We need an autonomous ride-on floor scrubber for warehouses, supermarkets and factory halls. It should clean a mapped hall alone, or with a driver of up to 100 kg on board. We sell through specialist dealers, about 400 machines a year, and their mechanics work from a van. So whatever wears or clogs has to come off with ordinary hand tools.

It should scrub at least 700 mm in one pass, pick its water up again even in bends, and leave no more than 150 mm unscrubbed along a wall. It carries 150 L of clean solution and up to 190 L of dirty water. Top speed is 6.5 km/h, with short dock ramps of 15% fully loaded. I want 6.5 hours on a charge at 36 V, which is what the dealers' chargers give, and it should take charge and water at a dock by itself. It has to get down 1.2 m aisles, stay under 1.85 m long and 1.6 m high, and weigh no more than 520 kg empty. Floors are wet, dirty and sometimes uneven.

People walk around it, so the functions that protect them must reach performance level d of ISO 13849. It will be knocked about: 2,000 N head-on into the front, 300 N on an outer end of whatever sticks out at the back, 500 N on a grab handle, 300 N on the rim of the steering wheel. We have a fabrication shop with machining, welding and coating. Around us are the usual suppliers for plastics moulding and forming, castings, rubber, springs, gears, extrusions, electronics and bought-in drives.

---

**What the machine weighs when it works**

The empty budget is 450 kg. With 150 L of solution, 190 L of dirty water and a 100 kg driver, the worst case is 890 kg. On a 15% ramp that asks 8,731 N × 0.1483 = 1,295 N, plus about 175 N of rolling resistance: 1,470 N in all.

**Two discs rather than one**

A single 700 mm disc would meet the path. But there are only 593 mm between the front wheel and the bulkhead that carries the squeegee, so it would lengthen the wheelbase by more than 100 mm. Its friction torque would also turn the machine. Two counter-rotating 406 mm discs, 410 mm apart, cancel that torque and cover 816 mm over their outer edges. They leave 4 mm between them, which the bristles must close by spreading under load.

The deck hangs on four 250 mm parallel links, so it stays level while it lifts 80 mm. The lift actuator's rear pin slides against a spring, so the deck floats over dips. The spring gives 15 mm × 37 N/mm = 555 N. Through the 85 mm lever and 250 mm links that is 189 N at the brushes, and with about 450 N of deck weight the pressure is 640 N. Each brush then needs about 320 N × 0.35 × 0.155 m = 17 N m, against 20 N m from its 450 W gearmotor. Lifting needs 450 N × 0.25 m = 113 N m. The 2,200 N actuator gives 185 N m, and its screw locks itself.

**Rear drive, front steering**

One driven front wheel would have to find all 1,470 N of grip on a single wet tread. Two driven rear wheels share it, and they can counter-rotate when the front wheel stands at 90°. Each needs 1,470 N × 0.145 m / 2 = 107 N m on the ramp. The bought transaxle gives 56 N m continuously and 150 N m at peak, so ramps must stay short. At 710°/s the 290 mm wheels run 1.8 m/s.

The hand wheel stands far from the fork and the robot must steer too, so steering is by wire. With half of 890 kg on the front wheel, turning it on the spot takes about 4,365 N × 0.7 × 17.5 mm = 53 N m. The servo gives 70 N m through a 5:1 spur stage. A side push of 1,310 N at the floor puts 6.8 kN on the lower of two 6208 bearings, spaced 72 mm; their static rating is about 18 kN.

**Water that changes tanks**

Two tanks side by side would shift the load sideways as clean water becomes dirty. So the recovery tank sits on the centreline, and two solution saddles close round it from the sides and are joined by a balance hose. All are rotationally moulded in HDPE, which suits large hollow bodies at 400 a year. The process asks for round edges and even walls: 6 mm on the saddles, 10 mm on the recovery tank. Cones tie the saddles' flat walls together. A saddle that warms by 40 K grows 952 mm × 0.00015 × 40 = 5.7 mm between its fixed bolt and the farthest one. One bolt therefore clamps it to the frame, and its three other frame bolts sit in slots that allow 7.5 mm each way. That leaves 1.8 mm for moulding scatter; if the first saddles exceed it, the slots must grow.

The dirty water rises about 1 m, which takes 10 kPa. The turbine pulls 16 kPa with a blocked hose, and that puts 0.119 m² × 16 kPa = 1.9 kN on the lid over the mouth alone. A stainless collar keeps the mouth flat, and tube struts with levelling feet hold the walls apart.

**A squeegee that swings and gives way**

The curved rear blade is 1,028 mm wide, 106 mm beyond the brushes on each side. It trails from an upright pivot ahead of the rear axle, swings 20° each way and rolls on a lengthwise pin. A rearward push of 300 N on a wall roller turns it to its stop, where the roller is 330 mm off the pivot and the stop 77 mm: 1,280 N on the bulkhead. A push from behind turns it the other way, with a lever of 591 mm, and puts 2,300 N there. The bar hangs on two star knobs in open slots, so a snagged bar pulls off. A wider bar would catch more water in bends but keep the brushes farther from a wall.

**Frame and bumper**

The frame, deck, bumper and cabinet are laser-cut, bent and welded steel, which needs no dedicated tools. Bores that must line up are reamed after welding. The frame sides are 10 mm plate. Two bumper posts, 70 × 10 mm, take the 2,000 N knock 176 mm below their upper bend: 176 N m each, or 22 MPa. At the safety edge's foot, 254 mm below the bend and in line with one post, it makes 508 N m, or 62 MPa; mild steel yields at 235 MPa. Nose, mast cap and steering pod are vacuum-formed ABS.

**Stopping before it touches**

A contact edge alone loses. From 1.8 m/s, even braking at 2 m/s² takes 0.8 m, and the edge is 34 mm deep. So a safety laser scanner looks out through a slot in the bumper, 157 mm above the floor, with fields that grow with speed. The edge and two cliff sensors back it up. They act through a safety relay on a twin contactor; the stop button opens both of its coil circuits too. For the cliff sensors the stopping distance is missed: they see a drop only 0.41 m ahead of the front wheel, and braking alone takes 0.8 m. Tilted to see that far from their height of 0.28 m, they would look at the floor at 27°, and over a ramp that falls by 15% their beam would run on to 1.13 m and read a drop of 0.15 × 1.13 = 0.17 m. Their height, tilt and switching point have to be worked out together.

**Battery, wiring and hoses**

Lead-acid cells at about 35 Wh/kg would need 206 kg for 7,200 Wh and bring the machine to 581 kg. A 75 kg lithium iron phosphate pack, 36 V and 200 Ah, slides in at the rear. The dock's 60 A contacts refill it in about 3.3 hours, with a water coupling between them. Looms to the nose follow the left frame rail, and leads and hoses to the deck hang in free loops. The suction hose rises under a hump between the driver's feet.

**Building and servicing it**

The frame takes its brush controller, pump, transaxle, steering head, deck and bumper first. Then come the recovery tank with its struts, the saddles, lid, nose, mast and steering pod, followed by cabinet, battery, console and door. Brushes, skirts and squeegee go on last. The side skirts swing open by hand. A magnet holds each brush with 65 N, 2.7 times its weight, so a hand pulls it off. The squeegee and skirt blades turn over for a second edge.

**Check against the brief**

- Scrub path 700 mm: met, 816 mm, if the bristles close the 4 mm gap; to be tested.
- Pick-up in bends: to be tested.
- Wall strip 150 mm: met, 132 mm with the roller on the wall; steering itself, it may stray only 18 mm, to be tested.
- Solution 150 L: missed. The saddles hold an estimated 130 L up to the overflow. Each saddle has to bulge outward for at least 10 L more, inside the rollers' width; how far is to be worked out, and the first pair measured with water.
- Dirty water 190 L: the level switch is set there; to be tested by filling.
- Driver 100 kg: allowed for in the 890 kg; the foot wells are to be tested under load.
- Speed 6.5 km/h: met to the nearest tenth; 710°/s gives 6.47 km/h, with nothing in hand for worn treads.
- Ramp 15%: met for torque, at its peak, and for clearance; grip in the wet is to be tested. The scanner's beam meets the slope 157 / 0.15 = 1,050 mm beyond the ramp's foot, about 0.84 m ahead of the scanner when the front wheel gets there. That is inside its 1.6 m field at full speed, so a slower approach with a shorter field has to be worked out. The safety edge reaches 285 mm ahead of the front axle, and where a ramp starts sharply the slope has risen 0.15 × 285 = 43 mm there when the wheel reaches it. A bumper 22 mm up would strike it, so bumper and edge start at 50 mm. A front tread worn by 5 mm lowers the edge by 5 × 1,250 / 965 = 6.5 mm, which leaves under 1 mm, too little for a welded bumper; the wheel has to be changed before then. Whether the edge meets a shoe at that height is to be tested.
- 6.5 hours: only at a mean draw of 7,200 / 6.5 = 1,108 W, less what ageing and a reserve for docking take (to be worked out), with brushes and turbine slowed. At full power, about 1,700 W, it is missed at 4.2 hours. So the slowed setting is standard, and the machine returns to it at every start; if in trials it draws more than is left of the 1,108 W, or cleans or picks up too poorly, the pack must grow toward 1,700 × 6.5 = 11,050 Wh, with denser cells or a larger bay, since only 20 mm is free above it.
- 36 V: met by pack and drives; the dealers must be asked whether their chargers suit lithium iron phosphate.
- Cleaning a mapped hall alone, and docking: to be tested.
- Wet, dirty, uneven floors: deck and squeegee follow them; the control board has only a drip hood, so spray is to be tested.
- Aisle 1.2 m: met, 1,080 mm straight and about 1,090 mm with the squeegee swung out.
- Length and height: met, 1,642 of 1,850 mm and about 1,450 of 1,600 mm.
- Mass 520 kg: budget 450 kg, to be weighed.
- Hand-tool service: met for brushes, blades, debris basket, air filter and strainer. Met for bearings and bushes too. Pressed-in bearings need a puller, so the front wheel is sold complete with bearings and axle, and the steering head with bearings and kingpin; screws hold both. The head's gear is screwed on from above, so the saddles and then the recovery tank have to come off first. The plastic bushes are a push fit in reamed seats, and the parts beside them keep them in.
- Performance level d: scanner and relay are rated for it; the whole chain is still to be assessed.
- Front knock: 22 MPa in the posts, 62 MPa at worst; the whole bumper is to be tested.
- Squeegee end: to be tested, with up to 2,300 N at the stop.
- Grab handle: about 250 N of pull on the worse insert rearward, but sideways, over feet 22 mm wide, 500 × 50 / 11 / 2 = 1,140 N on each; to be tested, with wider feet if they tear out.
- Steering wheel: 300 N × 171 mm = 51 N m, or 65 MPa in the 20 mm shaft before its keyway, where a 14 mm shaft would bear 190 MPa; to be tested.

The recovery tank has no relief valve, so its walls bear the full 16 kPa. The first tank needs a blocked-hose test.

**Changes the model doesn't show yet**

- Release waits for: the cliff sensors, the scanner's field on ramps and the saddle shape.

design.py (build123d, millimetres) builds the pieces and their assembly, and ends with product, the parts list, where each made piece names the folder of its shop programs. Its other words: bodies: what moves as one, the first standing still; joins: how the copies of a body hold; joints: a tree, each at 0 in the pose drawn; stops: copies that meet at the end of a range; loops: pins that close a linkage; couples: gears, screws, belts and cables; rolls: how it runs on the floor; springs: their two ends; cables: drawn only; order: each copy with the way it comes from, and how far; show: about six seconds of the product at work; along: threaded on before the wire is fixed; carries: the load of its use; yearly: how many are made in a year; spec: the ratings, loads, sizes and flows of such a product; drives: what moves each axis; tools: tool points with their payload. Part 1 of 7:

FILE: design.py
"""Autonomous stand-on floor scrubber with two disc brushes. x runs rearward from the rear axle, the left flank is at -y."""
import functools
import math

from build123d import *


# Standard parts, by thread or shaft size
CLEARANCE = {3: 3.4, 4: 4.5, 5: 5.5, 6: 6.6, 8: 9, 10: 11}
PITCH = {3: 0.5, 4: 0.7, 5: 0.8, 6: 1, 8: 1.25, 10: 1.5, 12: 1.75}
TAP_DRILL = {4: 3.3, 5: 4.2, 6: 5, 8: 6.8, 10: 8.5, 12: 10.2}
CAP_HEAD = {3: (5.5, 2.5), 4: (7, 3), 5: (8.5, 4), 6: (10, 5), 8: (13, 6), 10: (16, 8)}  # ISO 4762: head, key
BUTTON_HEAD = {4: (7.6, 2.5), 5: (9.5, 3), 6: (10.5, 4), 8: (14, 5)}  # ISO 7380
SHOULDER_SCREW = {8: (6, 11, 13, 5.5), 10: (8, 13, 16, 7), 12: (10, 16, 18, 9)}  # ISO 7379: thread, its length, head, its height
KEYS = {14: (5, 5, 3, 2.3), 20: (6, 6, 3.5, 2.8), 25: (8, 7, 4, 3.3), 30: (8, 7, 4, 3.3)}  # DIN 6885: width, height, depth in shaft, depth in hub
BEARING_PRESS = 0.02  # seats of outer rings are so much smaller
INSERT_D, INSERT_LENGTH = {"Insert": 12, "Heavy insert": 16}, 18  # heat-set into blind pockets that pins of the mould form, so that the tank's wall stays whole; not moulded in
BUILD_UP = {"left saddle": (0, 1.7), "right saddle": (0, 1.8), "lid": (0, 1.5), "recovery": (0.2, 1.1)}  # a moulded wall grows thicker on a pocket's hot pin, and in the corner round it
CLINCH = {4: (5.4, 7.9), 5: (6.4, 8.7)}  # self-clinching nuts: hole, body
NUTS = {4: (7, 3.2), 6: (10, 5.2), 8: (13, 6.8), 10: (16, 8.4)}  # ISO 4032: flats, height
LOCK_NUTS = {6: (10, 7), 8: (13, 9.2), 10: (16, 11.4)}  # ISO 7040
END_WASHER, END_THREAD = (42, 4), (10, 26, 20)  # on a shaft's end; its thread, the hole's depth and the thread's

# Body
NOSE_X, NOSE_Y, CHEEK_X = -1238, 256, -1041  # the blunt nose, and where its cheeks meet the flanks
FLANK_Y, SHOULDER_Y, TOP_Z = 400, 360, 1168
WAIST_Z, WAIST_DEPTH, WAIST_UP, WAIST_DOWN = 774, 22, 42, 56  # the V-groove round the body
WAIST_BEND_X, WAIST_BEND_R, WAIST_FALL = -375, 260, 60
SLOPE_X, WING_TOP, WING_FOOT = -140, (207, 1028), (377, 236)
BODY_CORNER, TANK_EDGE, TANK_WALL, RECOVERY_EDGE, RECOVERY_WALL = 34, 12, 6, 15, 10
CHIN_Z, DECK_ARCH_Z, HAUNCH_Z, TAIL_Z, TAIL_LAMP_X = 304, 366, 238, 192, 230
FRAME_Z = 380  # top of the frame
DECK_ARCH_X = (-757, -692, -325, -205)
WHEEL_R, WHEEL_W, ARCH_R, ARCH_FLARE = 145, 80, 165, 24
SEAT_AT, SEAT_RAKE, SEAT_R, SEAM_TOP_X = (-390, 478), 2.5, 95, -325  # where the light tank nests in the dark one
BAY_Y, BAY_FRONT_X, BRIDGE_X, BRIDGE_Z = 295, -445, -172, 1095
SADDLE_GAP = 2  # the dark tank is larger than the oven, so it is a left and a right saddle
WELL, RECESS_REAR_X = (-1170, -760, 145), -400  # opening over the steering gear, and the end of the recess for the frame
RIB_RAMP, RIB_ROOT = 42, 8  # degrees of the flanks of the light tank's sump and beads, and the radius at their roots
SUMP, SUMP_WELL = (-515, 460, 0.8, 128), (-1030, 427)  # rear end, its height, fall and half width; rear end and height of the well at its outlet
REAR_BEAD, FRONT_BEADS = (915, 36, 150, 285), ((112, 36, 12, 295), (288, 32, 28, 175))  # height, depth, half width and half length of their crests
KISS_OFF, KISS_GAP = (26, 9, 3), 9  # a cone whose tip fuses with the flank: radius of its mouth, tip and edge; the mould's faces stand so far apart there
LOW_KISS_OFFS = ((-240, 470), (-55, 420), (75, 430), (190, 400))  # the frame and the cabinet hide them
HIGH_KISS_OFFS = {-1: ((-230, 630), (-75, 590), (75, 555), (70, 675), (-160, 885), (50, 885)), 1: ((-215, 605), (-70, 580), (75, 575))}  # on the right the pocket ties the walls too
LID_RIBS, LID_RIB = (-135, -45, 45, 135), (-742, -420, 20, 25)  # they carry the vacuum on the lid's floor: front, rear, half width, and the room left to its roof
WEB_X, WEB_Y, WEB_GAP = (-935, -620), 285, (36, 24)  # slots whose walls carry the seat down to the frame
CUP_X, CUP = 15, (29, 26, 17)  # the well in the pocket's floor: radius of mouth and bottom, depth
POCKET, POCKET_BEVEL = (-235, 95, 714, 914), 28  # its mouth is bevelled at the sides and the top
DRAIN_PATH, DRAIN_BEND_R, DRAIN_GROOVE, DRAIN_RECESS = ((-880, 250), (-818, 810), (-620, 1010)), 150, (56, 40), (-30, 55, 52)  # the recess round the hose's cap: along the hose, and half its width
POD_DUCT, FLANK_DUCT = (-255, 20), (-10, 997, 24)  # cable ways through the bridge and the wings
BROW, MAST_FRONT, MAST_BASE_Z, MAST_TOP_Z = (-1238, 695), (-1030, 1355), 1205, 1355
MAST_BASE, BROW_Y = ((-1077, 58), (-786, 186)), 240
MAST_BACK_TOP_X, LID_REAR_X, LID_Z = -878, -372, 1132
SHOULDER = ((-1041, 400, 700), (-649, 345, 1135), (-790, 190, 1141))  # the facet between mast and flank
SHOULDER_BEVEL, NEST_GAP = 9, 2
NOSE_SEAM_X, COVER_WALL, COVER_EDGE = -1082, 3, 14
SCANNER_SLOT, NOSE_HATCH = (-1172, 535, 645, 78, 112), (905, 1000, 65, 8)
FLANK_PANEL = ((-590, 955), (-850, 665), 100, 9)  # top, foot, width, height
MAST_PANEL = ((-925, 1125), (-990, 860), 72, 8)
LID_WALL, LID_EDGE, LID_GAP, LID_GRIP, FINGER_RECESS = 5, 10, 7, (-465, -398, 178, 1226), (158, 1184, 8)  # the recess runs out at the top, without a lip
CAP_TOP_Y, CAP_EDGE = 106, 12
POD_X, POD_Y, POD_TOP_Z, POD_EDGE = (-356, -212), 186, 1290, 8
HELM_AT, HELM_TILT, HELM_R, HELM_DROP = (-220, 0, 1337), 36, 150, 84  # centre of the steering wheel's rim; its height over the pod

# Frame and platform
RAIL_T, PLATE_T, TRAY_T, TRAY_BEND, TRAY_Z, BULKHEAD_T = 10, 8, 6, 8, 498, 6
RAIL_Y, PLATE_Z = BAY_Y - RAIL_T, FRAME_Z - PLATE_T
RAIL_FRONT_X, RAIL_Z, PLATE_REAR_X, LINER_Z = -1060, 320, -445, 443
AXLE_SEAT_Z, AXLE_SEAT_T, AXLE_BOLT = 183, 8, (42, 264)
BULKHEAD_X, SILL_X, SILL_Z = -241, 131, 428
STEP_Z, STEP_T, STEP_REAR_X, STEP_LIP_Z = 240, 5, 385, 205
HUMP_Y, HUMP_T, HUMP_TOP_Z, HUMP_REAR_Z, HUMP_LIP_Z = 107, 3, 424, 305, 222
MAT_T, PEDAL_AT, PEDAL_D, PEDAL_SCREW_R, PEDAL_BASE = 4, (290, -180), 104, 45, 3
HOSE_HOLE, HOSE_RISER, LOOM_HOLE, NOSE_LOOM_HOLE, DRAIN_HOLE = (-186, 237), (-200, 247), (-195, -242), (-1130, -88), (-1128, 80)
TANK_OUTLET, EXHAUST_HOLE, EXHAUST_D, LAMP_WAY = (-185, 266), (-325, -240), 52, 300
BULKHEAD_WAY, LOCK_SLOT = (-237, 385), (104.5, 109.5, -12, 52)
LOOM_GROMMET, BULKHEAD_GROMMET, NOSE_GROMMET, DRAIN_GROMMET, PEDAL_GROMMET = (76, 72), (76, 72), (56, 50), (58, 52), (14, 6)  # hole, bore
HOSE_GROMMET, OVERFLOW_GROMMET, EDGE_GROMMET = (60, 55), (28, 25), (12, 4)
FAN_AT, FAN, FAN_PITCH = (-326, 243), (80, 38, 76), 71.5  # a standard 80 mm fan: across, high, opening
FAN_GUARD = (8, 14)  # slots in the tray keep fingers from it: width, pitch
NOSE_PIERCINGS = ((0, 14, 11), (12, 6, 11), (0, -10, 16), (-15, 0, 6))  # place and size for each cable
MEMBER_X, MEMBER_T, TONGUE_Y = 75, 10, 110  # the cross members before and behind the kingpin; the bulkhead's tongue, which stops the squeegee's swing
SADDLE_SLIDE, SLIDE_WASHER = 7.5, (10.5, 24, 1.6)  # a saddle may grow or shrink so far at each sliding bolt
WIDE_HOLE, INSERT_SLIDE, BOX_SLIDE, TRAY_SLIDE = {4: 5, 5: 6.2, 6: 8}, 1, 1.5, 2.5  # wide holes and slots under the screws' heads take up the scatter of a moulded tank's inserts
FEED_Y, STRAINER_AT, STRAINER_BARB = 170, (-385, 338), 12
RELEASE_AT = (310, 200)
TRAY_WINDOWS = (((-50, 232), 122, 26), ((-50, -232), 132, 52))  # beside the battery, for the plugs of the traction controller and the rear junction box

# Bumper
BUMPER_T, BUMPER_TOP_T, BUMPER_Z, BUMPER_TOP_Z, BUMPER_END_X, BUMPER_R = 5, 8, 50, 205, -910, 50
BUMPER_PATH = ((-1216, 290), (-1075, 414))
GUARD_D, GUARD_WALL, GUARD_Z = 25, 2, 128
POST_X, POST_T, POST_HEAD, POST_TOE = (-1000, -930), 10, 25, (-1200, -1060, 125)  # its head is so much wider to each side; ends and height of its foot on the shelf
BUMPER_SHELF = (84, 6, -1140)  # height, sheet and rear edge
GUARD_SCANNER_X, GUARD_SCANNER, GUARD_SCANNER_SCREWS = -1168, (80, 95, 67), 30  # the safety laser scanner: across, high, height of its beam
BEAM_SLOT, EDGE_LEAD_Y = (240, 22), -205  # half width and height of the slot that its beam leaves by
EDGE_Z, EDGE_SCREW_Z, EDGE_DEPTH, EDGE_SCREWS = (50, 114), 70, 34, ((BUMPER_PATH[0][0], 180), (-960, BUMPER_PATH[1][1]))  # the safety edge stands proud of the guard rail, and clears the foot of a 15% ramp; its screws lie under the shelf
CLIFF_AT, CLIFF_TILT, CLIFF_SCREW, CLIFF_BRACKET = (-1215.5, 190, 296), 30, 22, (-1166, 60, 4)  # the bracket hangs from the frame plate: its back, width and sheet

# Rear axle
WHEEL_Y, HALF_SHAFT_D, HUB_LENGTH, WHEEL_KEY = 318, 30, 60, 50
COVER_D, COVER_T, COVER_SCREW_R, STRIPE = 240, 3, 102, (196, 7)
TRACTION_AT, TRACTION_D, TRACTION_LENGTH, GEAR_CASE_Y = (-45, 265), 130, 110, (165, 235)  # a motor and a gear case for each wheel

KINGPIN_X, FRONT_R, FRONT_W = -965, 125, 70
FORK_T, FORK_Y, FORK_X, CROWN_Z, CROWN_T = 8, 46, 45, 274, 10
KINGPIN_FLANGE, KINGPIN_BOLT_R, KINGPIN_BEARING, KINGPIN_BEARING_Z = (92, 12), 35, (40, 80, 18), (294, 366)  # bearings 6208
HOUSING_D, HOUSING_FLANGE, HOUSING_BOLT_R, HOUSING_SHOULDER = 96, (134, 12), 58, 3
WHEEL_BEARING, WHEEL_BEARING_Y = (25, 52, 15), 18  # bearings 6205
GEAR_MODULE, GEAR_TEETH, PINION_TEETH, GEAR_Z, GEAR_T, PINION_T, BACKLASH = 2.5, 100, 20, 386.5, 15, 20, 0.15
GEAR_SQUARE, GEAR_SEAT_D, SQUARE_PLAY, PINION_BORE = 20, 26, 0.08, 14
SUPPORT_RING, KINGPIN_SPACER_D = (40.1, 50, 2.5), 48  # the ring to DIN 988
SERVO_X, SERVO_BOLT = KINGPIN_X - GEAR_MODULE * (GEAR_TEETH + PINION_TEETH) / 2, 24
SENSOR_ARM = (42, 138, 434, 3)  # direction, radius of the riser, height, sheet

# Brush deck
BRUSH_AT, BRUSH_D, BRISTLE_Z, DRIVER_Z, DRIVER_T, DRIVER_R, BRUSH_SHAFT_D = (-500, 205), 406, 42, 58, 20, 38, 25  # 16 inch discs
DECK_Z, DECK_T, DECK_LIP_Z, DECK_X, DECK_Y = 145, 5, 105, (-735, -285), 365
BRUSH_MAGNET = (44, 76, 8)  # the ferrite ring that holds a brush on its driver with 65 N
BRUSH_MOTOR = (120, 147, 150, 66)  # body, height, flange, bolt circle's radius
NOZZLE_AT, WATER_HOLE_R, DRIVER_KEY = (-433, 142), 92, 18  # the nozzle stands over the brush's ring of water holes
LINK_LENGTH, LINK_DROP, LINK_T, LINK_W, LINK_Y = 250, 40, 10, 28, 103  # the lift
DECK_REACH = 6  # degrees below the drawn pose: the bristles bend under pressure, and wear by 20
HANGER_X, HANGER_Z, HANGER_T = -800, (240, 300), 10
LEVER_R, EAR_T, EAR_Y, ANCHOR_X = 85, 6, 11, -545
DECK_FLOAT, SPRING_SEAT = (-9, 12), (ANCHOR_X + 28, 8)  # the actuator's rear pin slides so far in its lugs; place and sheet of the spring's seat
DECK_SPRING, SPRING_CUP, SWING_BOLT = (5.5, 37, 8, 109, 94), (42, 4, 24, 55), (20, 12, 165)  # wire, outside, coils, free, fitted; flange and spigot; DIN 444: eye, its width, length
DECK_BUFFER, MOTOR_WAY = (20, 10, 8), 70  # the raised deck's towers meet them: across, high, stud; radius of the frame's notches over the brush motors

# Side skirts
SKIRT_HINGE, SKIRT_ARM_Y, SKIRT_ARM_T, SKIRT_ARM_Z, SKIRT_ARM_END_X = (-800, 380), 402, 5, (168, 214), -392
HINGE_PIN, HINGE_POST_Y, HINGE_POST_T, SKIRT_WASHER = 65, 328, 5, (12.2, 24, 2)
SKIRT_PINS, SKIRT_PIN_Z, SKIRT_LINK, SKIRT_LINK_T = (-690, -455), 198, (90, -98), 5
FLOAT_STOP_R, FLOAT_RANGE = 18, 15
BLADE_Y, BLADE_T, BLADE_H, BLADE_X, BLADE_TAIL = 421, 4, 76, (-895, -345), (150, 28)
CARRIER_T, STRIP_T, CARRIER_Z, CARRIER_SCREW_X = 3, 5, (26, 83), (-850, -700, -550, -400)
CATCH_X, CATCH_Z, POT_MAGNET, SKIRT_KNOB_AT = -412, 190, (32, 8), (-404, 203)

# Squeegee
SQUEEGEE_X, SQUEEGEE_R, SQUEEGEE_SPAN = -240, 630, 54.4  # centre, radius and half angle of the rear blade's back
FRONT_BLADE_X, FRONT_BLADE_R, FRONT_BLADE_SPAN = -436, 748, 41.3  # the front blade's back
BAR_Z, BAR_T, BAR_WALL_T, BAR_WALL_Z, BAND_T = 54, 8, 5, 15, 1.5
BAND_ANCHOR, BAND_GUIDES, FRONT_SCREWS, NOTCHES = 52.7, (-28, -5, 5, 28), (-36, -14, 14, 36), range(-32, 33, 8)  # degrees
LATCH_ANGLE, LATCH_SPAN, BAND_GAP, CLAMP_T = 39, 4.2, 0.5, 3
STUB_X, STUB_D, STUB_WALL, STUB_H = 336, 40, 2, 36
ROLLER_ANGLE, ROLLER_R, ROLLER_D, ROLLER_H, ROLLER_BLOCK = 48.6, 653, 100, 28, (608, 634, 670, 60, 16)
BLOCK_CORNER, BLOCK_SINK, BLOCK_THREAD = 8, (11, 7), (8, 22, 17)
SWIVEL_X, SWIVEL_D, SHELF_Z, SHELF_T, SWING = -190, 20, (98, 190), 10, 20  # the linkage
YOKE_T, YOKE_Y, YOKE_TOP_Z, YOKE_WING, TRAIL_X, TRAIL_Z = 6, 37, 96, (80, 100), -160, 57  # its wings meet the bulkhead between these offsets
ROLL_PIN, ROLL_TUBE, ROLL_BUSH, ROLL_WASHER, ROLL_TONGUE = (25, 32, 10), (28, 36, 70), (21, 35, 1.5), (10.5, 30, 2.5), 30  # pin and collar; bore, outside, length; length and flange
TRAIL_T, KNOBS, CLAMP_ANGLE, TRAIL_WHEEL = 6, (335, 140), 27, (232, 150, 25, 19)
MOUNT_Z, MOUNT_STEP, PITCH_X, PITCH_STUD_X, MOUNT_Y = 80, (258, 303), 232, 172, 175  # the mount's raised front and the step down to the bar; it tips about the pitch pin
CASTOR_T, CASTOR_STEM, THIN_NUT = 5, 42, (16, 5)  # ISO 4035 M10
BLADE_BITE = 3  # the blades bend so far before the trail wheels meet the floor
LIFT_ROPE_X, LIFT_ROD_Z, SQUEEGEE_LIFT, ROPE_SLACK, LIFT_FLANGE = 64, 215, 9, 32, 4.5  # the slack lets the lowered squeegee swing and float

# Lid, nose, mast and pod
MOUTH, LID_SEAL = ((-730, 150, 25), (-680, 205, 25), (-432, 205, 25)), (12, 10)  # half of the light tank's opening; width and height of the seal round it
COLLAR_T, COLLAR_PLAY, COLLAR_FLANGE, COLLAR_DEPTH, COLLAR_SCREW = 3, 1, 24, 40, 16  # the steel collar keeps the mouth flat under vacuum; its flange and screws lie so far outside the mouth, within the seal
COLLAR_WASHER = (6.4, 18, 1.6)
STRUT_D, STRUT_WALL, STRUT_THREAD, STRUT_PLATE = 16, 3, (12, 30), (25, 110, 5, 40)  # struts take the vacuum's load from the light tank's flat walls; the plate that joins them: width, length, sheet, bolts' offset
STRUT_ENDS, STRUT_CROSS_X, PROP_BOLT_Z = (200, 796), -630, 1104  # the long strut's height up the front wall and on the rear bead
STRUT_FOOT = (50, 12, 34)  # a levelling foot: its base, the height of its ball, and from the ball to the tube's end
BASKET, BASKET_T, BASKET_GAP, ELBOW_SEAT = (140, 190, 110, 75), 1.5, 1.5, (44, 39)  # width, length, depth below the inlet, height of its sides; its room to the wall; the elbow's stub and the groove in it
BASKET_LIFT, BASKET_TOPS = 7, (30, 42)  # it is lifted so far out of the groove; its near and far walls above the inlet
FLOAT_REACH, FLOAT_CAGE, FLOAT_BALL, FILTER_T = 120, (112, 32, 150), 72, 10  # across; its seat and its foot below the turbine's inlet
LID_HINGE, LID_HINGE_T, LID_HINGE_Y, LID_OPEN = (-784, 1208.2), 1.5, 80, 117.6
BUFFER, BUFFER_PLATE = (30, 20, 20), (CLEARANCE[8], 80, 3)  # the open lid leans on it, past centre: across, high, stud; its backing plate
NOSE_RIM, CAP_RIM_Z, POD_RIM_Z = (1, 695), 1207.5, 1171.5
NOSE_CLIPS, NOSE_WELL, CLIP_T, CLIP_W = ((843, 146), (1170, 36)), (8, 4), 5, 24  # height and offset of the nose's screws; radius and depth of the lower ones' wells
FRONT_CAMERA_Z, HOOD, DOCK_PAD_Z, SCANNER_Z, SCANNER_TILT = 1082, (80, 106, 34, 3), 731, 618, 40
NOSE_PANEL, MAST_WINDOW = (865, 1015, 100, 1.5), (44, 46, 2)  # the field round the hatch: foot, head, half width, depth; the dark pane round the mast's front camera
FRONT_LENS, FRONT_LAMP_Z, FRONT_LAMP_Y, SONAR_X = (135, -1150, 30, 5), 585, 200, -1125
LIDAR_X, LIDAR_D, LIDAR_H, POST_D, POST_SEAT = -980, 100, 95, 40, 17
POST_WALL, POST_HOLE = 3, (18, 18)
BRACKET_T, TAB_W, TANK_BRACKET_T, TANK_BRACKET_HOLES = 5, 24, 4, (40, 38)
CAP_SCREWS = ((-973, 1236), (111, 1231))  # on its sides and on its back
POD_SCREWS = ((-245, 1194), (129, 1192))
ANTENNA, ANTENNA_AT, ANTENNA_WAY, ANTENNA_SOCKET = (80, 30, 6), (105, 1250), 6, (-50, -12)  # inside the pod's front wall; its lead's offset in the duct, and its socket on the computer
FILLER_AT, FILLER_Y, FILLER_CAP = (-285, 1228), -105, (72, 34)
FILLER_GROMMET, BAY_GROMMET, FLANK_GROMMET = (40, 33), (42, 34), (FLANK_DUCT[2], 14)  # hole, bore
HELM_STAND, HELM_SHAFT_D, HELM_SHOULDER_D, HELM_KNOB = (8, 27, 50), 20, 24, -40
FLANK_POD_AT, FLANK_POD_SLANT, FLANK_POD = (-40, 1023.5), 41, (166, 85, 38, 52)
HANDLE_AT, HANDLE_PITCH, HANDLE_H = (-12, 319), 146, 50
REAR_LENS, REAR_LENS_SCREWS = (242, 299, 195, 3), ((272, 352), (342, 352))
TURBINE_AT, SUCTION_AT, DRAIN_V = (-110, 980), (205, 1020), -40
LEVEL_SWITCH_AT = (60, 845)  # it trips at 190 L, 50 below the level at which the float shuts the suction
OVERFLOW_AT, OVERFLOW_Z, OVERFLOW_END_Z = (-264, 264), 1150, 260  # the standpipe in the right bridge vents the dark tank and sets its highest level
SEAM_SEAL, BRIDGE_SEAL = (1142, 28, 335), (1128, 0.3)  # the sealant in the bay's roof: height, depth and half length in the seam; lower edge in the bridges' joint, and depth below their faces
POCKET_Y, POCKET_PLATE = 347, (-135, 130, 64, 2)
BALANCE_AT, SPIGOT_LENGTH, DOCK_INLET_AT, TURBINE_GASKET = (-140, 325), 50, (-1170, 160), (50, 110, 3)
SADDLE_DRAINS = ((-1000, 355, CHIN_Z), (-175, 338, HAUNCH_Z), (196, 338, TAIL_Z))  # one in each low place

CABINET_T, PANEL_T, JAMB_Y, CABINET_FRONT_X = 3, 2, 262, -260
CONSOLE_AT, CONSOLE_SLOPE, CONSOLE_DEPTH, CONSOLE_Y, DOOR_LEAN = (100, 1048), 22, 288, 291, 3
DOOR_Y, DOOR_TOP, DOOR_H, DOOR_HINGE_Y, DOOR_HINGE = 277, 112, 435, 175, (60, 50, 7)
LOCK_V, LOCK_GRIP, LOCK_CAM = -489, 20, 72
SCREEN, KEYPAD, LEVER_AT = (0, 132, 265, 165), (210, 147, 96, 155), (-176, 150)
STOP_AT, SELECTOR_AT, KEY_SWITCH_AT, HORN_BUTTON_AT = (-236, 165), (-238, 60), (-178, 48), (250, -57)
RECESS = (88, -98, -32, 45)
GRILLE_AT, GRILLE, GRILLE_PITCH, GRILLE_HOLE, GRILLE_MAT = (165, -60), (14, 4), 7, 5, (112, 42, 8)  # the bay's air inlets beside the camera: columns and rows of holes
E_BOX, E_BOX_WINDOW = (-150, 55, 748, 903), (262, 772, 888)
BATTERY, BATTERY_FOOT, BATTERY_SOCKET = (-352, 95, 200, 230), (74, 222), (-60, -218)
BOARD_AT, BOARD, BOARD_HOLES, STANDOFF = (-5, 0), (100, 160, 1.6), (45, 75), (4.2, 10)
BOARD_CORNER, UNIT_EAR, UNIT_BASE, SOCKET_PITCH = 3, 8, 4.5, 20
BOARD_HOOD, WING_SCREW_AT = (-61, 51, 176, 70, 40, 3), (151, 978)  # front, rear, width, height over the board, skirt, sheet
BOARD_PLUGS = {"supply": (-40, -59.5), "front": (-40, -12), "guard": (-40, 16), "rear": (-40, 47), "stop": (40, -56), "console": (40, -26), "tank": (40, 4), "helm": (40, 32), "computer": (40, 58)}

X, Y, Z = Vector(1, 0, 0), Vector(0, 1, 0), Vector(0, 0, 1)
SIDES = (-1, 1)
CUT = Mode.SUBTRACT
DRAFT = 1  # of injection mouldings


def sin(degrees):
    return math.sin(math.radians(degrees))


def cos(degrees):
    return math.cos(math.radians(degrees))


def tan(degrees):
    return math.tan(math.radians(degrees))


def polar(radius, degrees):
    return radius * cos(degrees), radius * sin(degrees)


def side_plane(y):
    """Sketch in x and z; it extrudes toward -y."""
    return Plane.XZ.offset(-y)


def cross_plane(x):
    """Sketch in y and z; it extrudes toward +x."""
    return Plane.YZ.offset(x)


def level(z):
    return Plane.XY.offset(z)


def facing(at, axis, x_dir=None):
    """The place of a piece whose own z lies along axis."""
    return Plane(at, x_dir=x_dir, z_dir=axis).location


def both(half):
    """An outline from its half at +y."""
    return [*half, *[(p[0], -p[1], *p[2:]) for p in reversed(half) if p[1]]]


def outline(corners, radius=0):
    """A face through corners (u, v) or (u, v, corner radius)."""
    points, runs = [Vector(c[0], c[1]) for c in corners], []
    for k, corner in enumerate(corners):
        r, p = corner[2] if len(corner) > 2 else radius, points[k]
        back, on = (points[k - 1] - p).normalized(), (points[(k + 1) % len(points)] - p).normalized()
        half = back.get_angle(on) / 2
        runs.append((p + back * (r / tan(half)), p + (back + on).normalized() * (r / sin(half) - r), p + on * (r / tan(half))) if r else (p,))
    edges = []
    for run, after in zip(runs, runs[1:] + runs[:1]):
        if len(run) > 1:
            edges.append(Edge.make_three_point_arc(*run))
        if (after[0] - run[-1]).length > 1e-6:
            edges.append(Edge.make_line(run[-1], after[0]))
    face = Face(Wire(edges))
    return face if face.normal_at().Z > 0 else -face


def grown(corners, by):
    """The same outline, larger all round."""
    points, out = [Vector(c[0], c[1]) for c in corners], []
    hand = math.copysign(1, sum(a.cross(b).Z for a, b in zip(points, points[1:] + points[:1])))
    for k, p in enumerate(points):
        a, b = (p - points[k - 1]).normalized(), (points[(k + 1) % len(points)] - p).normalized()
        q = p + (a + b).cross(Z) * (hand * by / (1 + a.dot(b)))
        r = corners[k][2] if len(corners[k]) > 2 else 0
        out.append((q.X, q.Y, max(r + by * hand * math.copysign(1, a.cross(b).Z), 0) if r else 0))
    return out


def oblong(u0, u1, v0, v1, radius=0):
    return [(u0, v0, radius), (u1, v0, radius), (u1, v1, radius), (u0, v1, radius)]


def prism(plane, corners, depth, radius=0):
    return Solid.extrude(plane * outline(corners, radius), plane.z_dir * depth)


def tub(top, corners, depth):
    """A solid that hangs from the height top and narrows by the draft."""
    return Solid.extrude_taper(-(level(top) * outline(corners)), -Z * depth, DRAFT)


def slab(plane, corners, depth, radius=0, mode=Mode.ADD):
    """Feature: a sketch on a plane, extruded."""
    extrude(plane * outline(corners, radius), amount=depth, dir=plane.z_dir, mode=mode)


def block(x0, x1, y0, y1, z0, z1, radius=0, mode=Mode.ADD):
    slab(level(z0), oblong(x0, x1, y0, y1, radius), z1 - z0, mode=mode)


def rod(at, axis, d, length, mode=Mode.ADD):
    add(Solid.make_cylinder(d / 2, length, Plane(at, z_dir=axis)), mode=mode)


def holes(plane, spots, d, depth):
    """Feature: holes from a plane into the piece behind it."""
    add([Solid.make_cylinder(d / 2, depth, Plane(plane.from_local_coords(s), z_dir=-plane.z_dir)) for s in spots], mode=CUT)


def long_holes(plane, spots, d, travel, depth):
    """Feature: slots along a plane's x, into the piece behind it."""
    for u, v in spots:
        slab(plane.offset(-depth), oblong(u - travel - d / 2, u + travel + d / 2, v - d / 2, v + d / 2, d / 2), depth, mode=CUT)


def turned(profile, plane=Plane.XY, mode=Mode.ADD):
    """Feature: a profile of (radius, height) revolved about the plane's z."""
    revolve(plane * (Plane.XZ * outline(profile)), Axis(plane.origin, plane.z_dir), mode=mode)


def convex(sides, inset=0):
    """The solid behind all sides, each a (point, outward normal), moved in by inset."""
    solid = Solid.make_box(6000, 6000, 6000, Plane((-3000, -3000, -3000)))
    for point, normal in sides:
        normal = Vector(normal).normalized()
        solid = solid.split(Plane(Vector(point) - normal * inset, z_dir=normal), Keep.BOTTOM)
    return solid


def through(a, b, c):
    """The side through three points, anticlockwise as seen from outside."""
    return Vector(a), (Vector(b) - Vector(a)).cross(Vector(c) - Vector(a))


def across(a, b):
    """The side through two points (x, z) that runs along y; outside lies to the left of the way from a to b."""
    return Vector(a[0], 0, a[1]), Vector(a[1] - b[1], 0, b[0] - a[0])


def paired(*sides):
    return [(Vector(p[0], s * p[1], p[2]), Vector(n[0], s * n[1], n[2])) for point, normal in sides for p, n in [(tuple(point), tuple(normal))] for s in SIDES]


def swollen(solid, by):
    """The solid grown all round; its edges come out round, with that radius."""
    with BuildPart() as fat:
        add(solid)
        offset(amount=by, kind=Kind.ARC)
    return fat.part.solid()


def bent(points, t, radius=None):
    """The section of a bent sheet: points follow one face, and the metal lies to the left."""
    radius, points, near, far = radius or t, [Vector(*p) for p in points], [], []
    for k, p in enumerate(points):
        a, b = (p - points[k - 1] if k else points[1] - p).normalized(), (points[k + 1] - p if k < len(points) - 1 else p - points[k - 1]).normalized()
        q, turn = p + Z.cross(a + b) * (t / (1 + a.dot(b))), a.cross(b).Z
        near.append((p.X, p.Y, (radius + t * (turn > 0)) * (abs(turn) > 1e-6)))
        far.append((q.X, q.Y, (radius + t * (turn < 0)) * (abs(turn) > 1e-6)))
    return near + far[::-1]


def flange(plane, t, a, b, angle, length, corner=3, radius=None):
    """Feature: a leg bent, at a radius of t if none is given, from the edge a to b of a sheet that lies on the plane, left of that edge. A positive angle folds it up."""
    a, b, up = plane.from_local_coords(a), plane.from_local_coords(b), plane.z_dir
    along = (b - a).normalized()
    hinge = Axis(a + up * (t + (radius or t)), -along) if angle > 0 else Axis(a - up * (radius or t), along)
    add(Solid.revolve(Face(Wire.make_polygon([a, b, b + up * t, a + up * t])), abs(angle), hinge))
    way = Axis((0, 0, 0), hinge.direction)
    leg = Plane(hinge.position + (b - hinge.position).rotate(way, abs(angle)), x_dir=-along, z_dir=up.rotate(way, abs(angle)))
    slab(leg, [(0, 0), ((b - a).length, 0), ((b - a).length, length, corner), (0, length, corner)], t)


def tab_edge(side, z, t, near, width):
    """Where a tab leaves a plate at height z so that it lies against that side, beside the point near: the edge's ends and the bend's angle."""
    normal = Vector(side[1]).normalized()
    out, angle = Vector(normal.X, normal.Y).normalized(), normal.get_angle(-Z)
    spot = Vector(near.X, near.Y, z)
    spot += out * ((Vector(side[0]) - spot).dot(normal) / out.dot(normal) - 2 * t * tan(angle / 2))
    a, b = (spot + Z.cross(out) * (s * width / 2) for s in SIDES)
    return (a.X, a.Y), (b.X, b.Y), angle


def keyway(d, low, high, plane=Plane.XY):
    """Feature: a round-ended key seat in a shaft, on its +x side."""
    width, _, deep, _ = KEYS[d]
    slab(Plane(plane.origin + plane.x_dir * (d / 2 - deep), x_dir=plane.y_dir, z_dir=plane.x_dir), oblong(-width / 2, width / 2, low, high, width / 2), deep + 1, mode=CUT)


def keyed_bore(d, low, high):
    """Feature: a hub's bore with its keyway, on the +x side."""
    width, _, _, deep = KEYS[d]
    rod((0, 0, low), Z, d, high - low, mode=CUT)
    block(0, d / 2 + deep, -width / 2, width / 2, low, high, mode=CUT)


def socket(top, key, depth):
    slab(level(top - depth), [polar(key / 2 / cos(30), a) for a in range(0, 360, 60)], depth, mode=CUT)


@functools.cache
def make_screw(standard, d, length):
    with BuildPart() as screw:
        if standard == "ISO4762":
            head, key = CAP_HEAD[d]
            turned([(0, -length), (d / 2 - 0.4, -length), (d / 2, 0.4 - length), (d / 2, 0), (head / 2, 0), (head / 2, 0.9 * d), (head / 2 - 0.1 * d, d), (0, d)])
            socket(d, key, 0.55 * d)
        elif standard == "ISO7380":
            head, key = BUTTON_HEAD[d]
            turned([(0, -length), (d / 2 - 0.4, -length), (d / 2, 0.4 - length), (d / 2, 0), (head / 2, 0), (head / 2, 0.1 * d), (0.36 * head, 0.42 * d), (0.22 * head, 0.55 * d), (0, 0.55 * d)])
            socket(0.55 * d, key, 0.35 * d)
        else:
            thread, reach, head, high = SHOULDER_SCREW[d]
            turned([(0, -length - reach), (thread / 2, -length - reach), (thread / 2, -length), (d / 2 - 0.02, -length), (d / 2 - 0.02, 0), (head / 2, 0), (head / 2, high - 0.8), (head / 2 - 0.8, high), (0, high)])
            socket(high, d / 2, 0.6 * high)
    return screw.part


@functools.cache
def make_ring(bore, outside, high):
    with BuildPart() as ring:
        turned(oblong(bore / 2, outside / 2, 0, high))
    return ring.part


@functools.cache
def make_nut(d, flats, high):
    with BuildPart() as nut:
        slab(Plane.XY, [polar(flats / 2 / cos(30), a) for a in range(0, 360, 60)], high)
        rod((0, 0, 0), Z, d, high, mode=CUT)
    return nut.part


@functools.cache
def make_bush(bore, outside, length, collar, collar_t):
    """A flanged polymer bush, pushed into its reamed seat by hand; its flange bears on z = 0."""
    with BuildPart() as bush:
        turned([(bore / 2 + 0.02, collar_t), (collar / 2, collar_t), (collar / 2, 0), (outside / 2, 0), (outside / 2, collar_t - length), (bore / 2 + 0.02, collar_t - length)])
    return bush.part


def make_bearing_inner(bore, outside, wide):
    return make_ring(bore, bore + 0.32 * (outside - bore), wide)


@functools.cache
def make_bearing_outer(bore, outside, wide):
    """The outer ring with balls and seals."""
    seal, race = bore / 2 + 0.16 * (outside - bore) + 0.05, outside / 2 - 0.16 * (outside - bore)
    with BuildPart() as ring:
        turned([(seal, 0.3), (race, 0.3), (race, 0), (outside / 2, 0), (outside / 2, wide), (race, wide), (race, wide - 0.3), (seal, wide - 0.3)])
    return ring.part


@functools.cache
def make_key(d, length):
    """A parallel key as it lies in a shaft on the z axis, from z = 0."""
    width, high, deep, _ = KEYS[d]
    with BuildPart() as key:
        slab(cross_plane(d / 2 - deep), oblong(-width / 2, width / 2, 0, length, width / 2), high)
    return key.part


@functools.cache
def make_insert(kind, d):
    r = INSERT_D[kind] / 2
    with BuildPart() as insert:
        turned([(d / 2, 0), (r, 0), (r, -INSERT_LENGTH), (0, -INSERT_LENGTH), (0, 2 - INSERT_LENGTH), (d / 2, 2 - INSERT_LENGTH)])
    return insert.part


@functools.cache
def make_end_washer():
    with BuildPart() as washer:
        turned(oblong(CLEARANCE[10] / 2, END_WASHER[0] / 2, 0, END_WASHER[1]))
    return washer.part


@functools.cache
def make_clinch_nut(d):
    hole, body = CLINCH[d]
    with BuildPart() as nut:
        turned([(d / 2, -0.9), (hole / 2, -0.9), (hole / 2, 0), (body / 2, 0), (body / 2, 2), (d / 2, 2)])
    return nut.part


@functools.cache
def make_grommet(hole, bore, t):
    """For a sheet from z = 0 down to -t."""
    r, lip = hole / 2, hole / 2 + 1.2
    with BuildPart() as grommet:
        turned([(bore / 2, -t - 2), (r, -t - 2), (lip, -t), (r, -t), (r, 0), (r + 3, 0), (r + 3, 2, 1), (bore / 2, 2)])
    return grommet.part


FIXINGS, PORTS, INSERTS = {}, {}, {}


def moulding(piece, place):
    return f"{'left' if place.position.Y < 0 else 'right'} saddle" if piece == "saddle" else piece


def insert_for(piece):
    """The light tank's thicker wall takes the heavy series."""
    return "Heavy insert" if piece == "recovery" else "Insert"


def port(piece, d, *places):
    """Enters holes that are drilled in a moulded piece, each into the wall behind its place."""
    for place in places:
        PORTS.setdefault(moulding(piece, place), []).append((place, d))


def fixing(name, standard, d, length, places, into=None, grip=0, cover=None, wet=False, patch=False):
    """Enters a set of screws. into: the tank that has an insert for each, grip below its head. cover: the cover that they pass.
    wet: they are stainless. patch: a thread-locking patch holds them where they turn or shake."""
    FIXINGS[name] = dict(standard=standard, d=d, length=length, places=list(places), wet=wet, patch=patch)
    if into:
        size, seats = SHOULDER_SCREW[d][0] if standard == "ISO7379" else d, [place * Pos(0, 0, -grip) for place in places]
        INSERTS.setdefault((insert_for(into), size), []).extend((moulding(into, seat), seat) for seat in seats)
    if cover:
        port(cover, CLEARANCE[d], *places)


def drill_ports(piece, wall, frame=Location()):
    """Feature: all holes that were entered for a piece, which is drawn in that frame."""
    add([Solid.make_cylinder(d / 2, wall + 3, Plane(frame.inverse() * place).offset(-wall - 2)) for place, d in PORTS[piece]], mode=CUT)


def insert_pockets(piece, inset):
    """Feature: the blind, round-ended pockets of a tank's inserts, with a wall of that thickness round them."""
    thicker, corner = BUILD_UP[piece]
    r = INSERT_D[insert_for(piece)] / 2 + (inset + thicker if inset else 0)
    root = [(r + corner + 0.3, 1), (r + corner + 0.3, 0.3 - inset), (r, -inset - corner)] if inset else [(r, 1)]
    section = Plane.XZ * outline([(0, 1), *root, (r, -INSERT_LENGTH - r, r - 0.5), (0, -INSERT_LENGTH - r)])
    add([Solid.revolve(Plane(seat) * section, 360, Axis(seat.position, way_of(seat))) for seats in INSERTS.values() for into, seat in seats if into == piece], mode=CUT)


def kiss_off(place, span):
    """Feature: the hollow of a cone that reaches across a tank so wide."""
    (mouth, tip, edge), depth = KISS_OFF, span - KISS_GAP
    turned([(0, 20), (mouth + TANK_EDGE, 20), (mouth + TANK_EDGE, 0), (mouth, 0, TANK_EDGE), (tip, -depth, edge), (0, -depth)], Plane(place), mode=CUT)


def kiss_off_wall(place, span, flank):
    """Feature: the wall round that cone, and its foot on the flank, whose inside faces that way. Where the flank leans, the foot fills the sharper corner above."""
    (mouth, tip, _), t, lean = KISS_OFF, TANK_WALL, -14 * Vector(flank).normalized().Z
    waist, corner = tip + t - 0.8, 1.2 + lean
    turned([(0, 0), (mouth + TANK_EDGE, 0), (mouth + TANK_EDGE, -t), (mouth + t - 1, -t, TANK_EDGE - t), (waist, t - span), (waist - 0.5, t - 3 - span), (0, t - 3 - span)], Plane(place), mode=CUT)
    turned([(0, -1), (waist + corner + 1, -1), (waist - 1, corner + 1), (0, corner + 1)], Plane((place * Pos(0, 0, t - span)).position + Z * lean, z_dir=flank), mode=CUT)


def dimple(place, mouth, tip, depth, inset):
    """Feature: a round hollow with drafted sides in a tank's wall."""
    rim = [(0, 20), (mouth + TANK_EDGE, 20), (mouth + TANK_EDGE, 0), (mouth, 0, TANK_EDGE), (tip, -depth, 6), (0, -depth)]
    turned([(max(c[0], 0) * (k not in (0, 5)), *c[1:]) for k, c in enumerate(grown(rim, inset))], Plane(place), mode=CUT)


def way_of(place):
    return Plane(place).z_dir


def screw_holes(name, d):
    """Feature: a hole of that size along each screw of a set."""
    screws = FIXINGS[name]
    add([Solid.make_cylinder(d / 2, screws["length"] + 14, Plane(p.position + way_of(p), z_dir=-way_of(p))) for p in screws["places"]], mode=CUT)


def clear(*sets):
    for name in sets:
        screw_holes(name, CLEARANCE[FIXINGS[name]["d"]])


def tapped(*sets):
    for name in sets:
        d = FIXINGS[name]["d"]
        screw_holes(name, SHOULDER_SCREW[d][0] if FIXINGS[name]["standard"] == "ISO7379" else d)


def screws(name):
    return [place * make_screw(FIXINGS[name]["standard"], FIXINGS[name]["d"], FIXINGS[name]["length"]) for place in FIXINGS[name]["places"]]


def slots(name, width, travel, along=X):
    """Feature: a slot for each screw of a set."""
    for place in FIXINGS[name]["places"]:
        slab(Plane(place.position, x_dir=along, z_dir=-way_of(place)), oblong(-travel - width / 2, travel + width / 2, -width / 2, width / 2, width / 2), 14, mode=CUT)


def behind(name, grip):
    """The places of a set's nuts, so far behind the heads."""
    return [place * Pos(0, 0, -grip) * Rot(180, 0, 0) for place in FIXINGS[name]["places"]]


def spots_on(place, spots, z=0, under=False):
    """Places of screws at those spots of a unit, from above or from under it."""
    return [place * Pos(u, v, z) * Rot(180 * under, 0, 0) for u, v in spots]


def corners(u, v):
    return [(a * u, b * v) for a in SIDES for b in SIDES]


def pair(u):
    return [(-u, 0), (u, 0)]


def seat_z(x):
    return SEAT_AT[1] + (SEAT_AT[0] - x) * tan(SEAT_RAKE)


def wing_x(z):
    return WING_TOP[0] + (WING_FOOT[0] - WING_TOP[0]) * (WING_TOP[1] - z) / (WING_TOP[1] - WING_FOOT[1])


FLANK = ((0, FLANK_Y, 0), Y)
UPPER_FLANK = through((0, FLANK_Y, WAIST_Z), (0, SHOULDER_Y, TOP_Z), (100, FLANK_Y, WAIST_Z))
CHEEK = through((NOSE_X, NOSE_Y, 0), (NOSE_X, NOSE_Y, 100), (CHEEK_X, FLANK_Y, 0))
NOSE = ((NOSE_X, 0, 0), -X)
SEAT = [(-1400, seat_z(-1400)), (*SEAT_AT, SEAT_R), (2 * SEAM_TOP_X - SEAT_AT[0], 2 * TOP_Z - SEAT_AT[1]), (-1400, 2 * TOP_Z - SEAT_AT[1])]


def waist_groove(grow):
    """The V-groove of the right flank: forward along the waist, then down to the chin."""
    root, reach = FLANK_Y - WAIST_DEPTH, 1.7
    vee = grown([(root, WAIST_Z, 14), (root + reach * WAIST_DEPTH, WAIST_Z - reach * WAIST_DOWN), (root + reach * WAIST_DEPTH, WAIST_Z + reach * WAIST_UP)], grow)
    start, bend = cross_plane(WAIST_BEND_X) * outline(vee), Axis((WAIST_BEND_X, 0, WAIST_Z - WAIST_BEND_R), -Y)
    return Solid.extrude(start, X * 800).fuse(Solid.revolve(start, WAIST_FALL, bend), Solid.extrude(start.rotate(bend, WAIST_FALL), Vector(-cos(WAIST_FALL), 0, -sin(WAIST_FALL)) * 520))


def drain_groove(grow):
    """The channel in the right flank that the drain hose stands in: upright, then slanting back to the hose's cap."""
    (width, depth), (foot, knee, head) = DRAIN_GROOVE, (Vector(x, 0, z) for x, z in DRAIN_PATH)
    up, on = (knee - foot).normalized(), (head - knee).normalized()
    turn = up.get_angle(on)
    start = knee - up * DRAIN_BEND_R * tan(turn / 2)
    plane = Plane(start, x_dir=Y, z_dir=up)
    section = plane * outline(grown(oblong(FLANK_Y - depth, FLANK_Y + 80, -width / 2, width / 2, 20), grow))
    bend = Axis(start + Y.cross(up) * DRAIN_BEND_R, Y)
    end = section.rotate(bend, turn)
    tip = Solid.extrude(end, on * ((head - knee).length - DRAIN_BEND_R * tan(turn / 2)))
    below, above, half = DRAIN_RECESS
    recess = [(Y * (FLANK_Y - depth - 2), -Y), (Y * (FLANK_Y + 100), Y), (head + on * below, -on), (head + on * above, on), *[(head + Y.cross(on) * s * half, Y.cross(on) * s) for s in SIDES]]
    return Solid.extrude(section, foot - start).fuse(Solid.revolve(section, turn, bend), tip, swollen(convex(recess, 20), 20 + grow))


def rounded_room(front, half, top, radius, grow):
    """A room that is open below and to the rear."""
    return swollen(convex([((front, 0, 0), -X), ((0, 0, top), Z), ((0, 0, -100), -Z), ((700, 0, 0), X), *paired(((0, half, 0), Y))], radius), radius + grow)


def rib_sides(crest, front, rear, half, deep):
    """A low rib whose crest is that plane, from front to rear along its x and half to each side, with ramps all round that run so deep."""
    ramps = ((front, 0, -1, 0), (rear, 0, 1, 0), *[(0, s * half, 0, s) for s in SIDES])
    return [(crest.origin, crest.z_dir), (crest.origin - crest.z_dir * (deep + 2.5 * RECOVERY_EDGE), -crest.z_dir),
            *[(crest.from_local_coords((u, v)), crest.z_dir * cos(RIB_RAMP) + (crest.x_dir * a + crest.y_dir * b) * sin(RIB_RAMP)) for u, v, a, b in ramps]]


def sump_sides():
    """It runs under the light tank's floor, which it stiffens, and falls toward the drain."""
    x, z, fall, half = SUMP
    crest = Plane((x, 0, z), x_dir=(cos(fall), 0, sin(fall)), z_dir=(sin(fall), 0, -cos(fall)))
    return [*rib_sides(crest, NOSE_X - x, 0, half, seat_z(NOSE_SEAM_X) - z + 10), (FRONT_WALL.origin, FRONT_WALL.z_dir)]


def keel(e):
    """The stock of the sump and its well, less the edge radius."""
    (_, _, _, *ramps, front), floor = sump_sides(), SEAT_PLANE.offset(2.5 * e)
    with BuildPart() as stock:
        add(convex([*ramps, shifted(front, 4 * e), ((0, 0, SUMP_WELL[1]), -Z), (floor.origin, floor.z_dir)], e))
        fillet([edge for edge in stock.edges() if abs((edge @ 0 - edge @ 1).Z) > 3 * e], e)
    return stock.part


def round_roots(part, wall, radius):
    """Feature: fillets round all that stands out of a flat wall."""
    face = min([f for f in part.faces() if f.inner_wires()], key=lambda f: abs(wall.to_local_coords(f.center()).Z))
    fillet([edge for root in face.inner_wires() for edge in root.edges()], radius)


def rear_beads():
    z, deep, wide, long = REAR_BEAD
    return [rib_sides(Plane(on_rear_wall(0, z, deep)), -long, long, wide, deep)]


def front_beads():
    return [rib_sides(Plane(on_front_wall(0, v, deep)), -long, long, wide, deep) for v, deep, wide, long in FRONT_BEADS]

@functools.cache
def solution_core(side):
    """One saddle of the dark tank, less its edge radius all round."""
    e = TANK_EDGE
    hull = swollen(convex([NOSE, ((0, 0, TOP_Z), Z), across((SLOPE_X, TOP_Z), WING_TOP), across(WING_TOP, WING_FOOT), ((0, 0, 0), -Z), *paired(FLANK, UPPER_FLANK, CHEEK)], BODY_CORNER), BODY_CORNER - e)
    a, b, c, d = DECK_ARCH_X
    underside = [(-1400, CHIN_Z), (a, CHIN_Z), (b, DECK_ARCH_Z, 15), (c, DECK_ARCH_Z, 30), (d, HAUNCH_Z), (0, HAUNCH_Z), (0, TAIL_Z), (TAIL_LAMP_X, TAIL_Z), (TAIL_LAMP_X, WING_FOOT[1], 8), (600, WING_FOOT[1]), (600, -100), (-1400, -100)]
    arch = grown([(0, -450), (ARCH_R + ARCH_FLARE + 50, -450), (ARCH_R, ARCH_FLARE - FLANK_Y), (ARCH_R, FLANK_Y - ARCH_FLARE), (ARCH_R + ARCH_FLARE + 50, 450), (0, 450)], e)
    recess = [((NOSE_X + 45, 0, 0), -X), ((0, 0, FRAME_Z), Z), ((0, 0, 100), -Z), ((RECESS_REAR_X, 0, 0), X), *paired(((0, BAY_Y + 16, 0), Y), (CHEEK[0] - CHEEK[1].normalized() * 48, CHEEK[1]))]
    root = Vector(wing_x(WAIST_Z) - WAIST_DEPTH, WAIST_Z)
    notch = [(root.X, root.Y, 14), *[tuple(root + (Vector(wing_x(z), z) - root) * 2.5)[:2] for z in (WAIST_Z - WAIST_DOWN, WAIST_Z + WAIST_UP)]]
    with BuildPart() as core:
        add(hull)
        split(bisect_by=side_plane(e + SADDLE_GAP / 2), keep=Keep.BOTTOM)
        add(waist_groove(e), mode=CUT)
        slab(side_plane(500), grown(notch, e), 1000, mode=CUT)
        slab(side_plane(500), grown(SEAT, e), 1000, mode=CUT)
        slab(side_plane(500), grown(underside, e), 1000, mode=CUT)
        turned([(max(r, 0), h) for r, h, _ in arch], Plane((0, 0, WHEEL_R), z_dir=Y), mode=CUT)
        add(swollen(convex(recess, 12), 12 + e), mode=CUT)
        slab(level(0), grown(oblong(BRIDGE_X, 600, -BAY_Y, BAY_Y, 10), e), 1300, mode=CUT)
        add(rounded_room(BAY_FRONT_X, BAY_Y, BRIDGE_Z, 10, e), mode=CUT)
        slab(level(0), grown(both([(WELL[0], WELL[2], 90), (WELL[1], WELL[2], 20)]), e), 700, mode=CUT)
        for x in WEB_X:
            slab(level(0), grown([(x - WEB_GAP[0] / 2, -50), (x + WEB_GAP[0] / 2, -50), (x + WEB_GAP[1] / 2, WEB_Y, 10), (x - WEB_GAP[1] / 2, WEB_Y, 10)], e), 700, mode=CUT)
        add([swollen(convex(sides, 10), 10 + e + NEST_GAP) for sides in (sump_sides(), *rear_beads())], mode=CUT)
        rod((POD_DUCT[0], 0, BRIDGE_Z - 50), Z, POD_DUCT[1] + 2 * e, 200, mode=CUT)
        rod((FLANK_DUCT[0], 250, FLANK_DUCT[1]), Y, FLANK_DUCT[2] + 2 * e, 200, mode=CUT)
        if side > 0:
            (front, rear, floor, roof), root = POCKET, FLANK_Y - POCKET_BEVEL - e * tan(22.5)
            mouths = [side_plane(y) * outline(grown(oblong(front - flare, rear + flare, floor, roof + flare, 35), e)) for y, flare in ((250, 0), (root, 0), (FLANK_Y, FLANK_Y - root))]
            loft(mouths, ruled=True, mode=CUT)
            add(drain_groove(e), mode=CUT)
    return core.part.solid() if side > 0 else core.part.solid().mirror(Plane.XZ)


def shifted(side, by):
    return Vector(side[0]) + Vector(side[1]).normalized() * by, Vector(side[1])


def reverse(side):
    return side[0], -Vector(side[1])


BROW_SLOPE = across(BROW, MAST_FRONT)
MAST_SIDE = through((NOSE_X, BROW_Y, BROW[1]), (*MAST_BASE[0], MAST_BASE_Z), (*MAST_BASE[1], MAST_BASE_Z))
SHOULDER_FACET = through(SHOULDER[0], SHOULDER[2], SHOULDER[1])
BEVEL = shifted((SHOULDER[0], SHOULDER_FACET[1].normalized() + UPPER_FLANK[1].normalized()), -SHOULDER_BEVEL)
LID_TOP = across((MAST_BASE[1][0], MAST_BASE_Z), (SEAM_TOP_X, TOP_Z))
SEAT_PLANE = Plane((NOSE_SEAM_X, 0, seat_z(NOSE_SEAM_X)), x_dir=(cos(SEAT_RAKE), 0, -sin(SEAT_RAKE)), z_dir=(sin(SEAT_RAKE), 0, cos(SEAT_RAKE)))
FRONT_WALL = Plane(SEAT_PLANE.origin, x_dir=-Y, z_dir=-SEAT_PLANE.x_dir)
HELM = Plane(HELM_AT, x_dir=(cos(HELM_TILT), 0, -sin(HELM_TILT)), z_dir=(sin(HELM_TILT), 0, cos(HELM_TILT)))


def light_hull(inset, top=LID_TOP):
    """The outside that the light tank, its lid and the nose cover are cut from."""
    hull = swollen(convex([NOSE, BROW_SLOPE, top, ((0, 0, 300), -Z), ((0, 0, 0), X), *paired(FLANK, UPPER_FLANK, CHEEK, BEVEL)], BODY_CORNER), BODY_CORNER - inset)
    valley = swollen(convex([reverse(MAST_SIDE), reverse(SHOULDER_FACET), ((0, -100, 0), -Y)], 30), 30 + inset)
    return hull.cut(valley, valley.mirror(Plane.XZ))


@functools.cache
def recovery_core():
    """The light tank less its edge radius all round."""
    e = RECOVERY_EDGE
    lid_seat = [(MAST_BASE[1][0], MAST_BASE_Z), (MAST_BASE[1][0], LID_Z, 8), (LID_REAR_X - 10, LID_Z, 14), (LID_REAR_X + 30, LID_Z + 150), (-1400, LID_Z + 150), (-1400, MAST_BASE_Z)]
    with BuildPart() as core:
        add(light_hull(e))
        slab(side_plane(500), grown([SEAT[0], (SEAT_AT[0] - NEST_GAP, seat_z(SEAT_AT[0] - NEST_GAP), SEAT_R + 3), (SEAT[2][0] - NEST_GAP, SEAT[2][1]), SEAT[3]], -e), 1000, mode=Mode.INTERSECT)
        add(keel(e))
        round_roots(core, SEAT_PLANE.offset(e), RIB_ROOT + e)
        add(swollen(convex([reverse(sump_sides()[0]), ((SUMP_WELL[0], 0, SUMP_WELL[1]), (-sin(RIB_RAMP), 0, cos(RIB_RAMP)))], RIB_ROOT), RIB_ROOT + e), mode=CUT)
        split(bisect_by=FRONT_WALL.offset(-e), keep=Keep.BOTTOM)
        slab(side_plane(500), grown(lid_seat, e), 1000, mode=CUT)
        add([waist_groove(e), waist_groove(e).mirror(Plane.XZ), drain_groove(e)], mode=CUT)
    return core.part.solid()


def on_side(side, x, z):
    """The point of a side at that x and z."""
    normal, point = Vector(side[1]), Vector(x, 0, z)
    return point - Y * ((point - Vector(side[0])).dot(normal) / normal.Y)


def raised_panel(sides, top, foot, wide, high, inset):
    """A long low panel on those sides, from top to foot (x, z), with ramps all round."""
    bounds = []
    for side in sides:
        normal, a, b = Vector(side[1]).normalized(), on_side(side, *top), on_side(side, *foot)
        along = (a - b).normalized()
        ramps = ((a, along, 40), (b, -along, 40), *[(a + along.cross(normal) * s * wide / 2, along.cross(normal) * s, 22) for s in SIDES])
        bounds += [shifted(side, high), *[(at, way * high + normal * run) for at, way, run in ramps]]
    return convex([*bounds, ((0, 0, top[1] + 120), Z), reverse(shifted(sides[-1], -2 * inset - (3 if len(sides) == 1 else 30)))], inset)


@functools.cache
def recovery_body(inset):
    with BuildPart() as body:
        add(swollen(recovery_core(), RECOVERY_EDGE - inset))
        for wall, beads in ((REAR_WALL, rear_beads()), (FRONT_WALL, front_beads())):
            add([swollen(convex(sides, RECOVERY_EDGE), RECOVERY_EDGE - inset) for sides in beads])
            round_roots(body, wall.offset(-inset), RIB_ROOT + inset)
        rib = raised_panel([MAST_SIDE], *MAST_PANEL, inset)
        add([raised_panel([FLANK, UPPER_FLANK], *FLANK_PANEL, inset).mirror(Plane.XZ), rib, rib.mirror(Plane.XZ)])
        insert_pockets("recovery", inset)
    return body.part.solid()
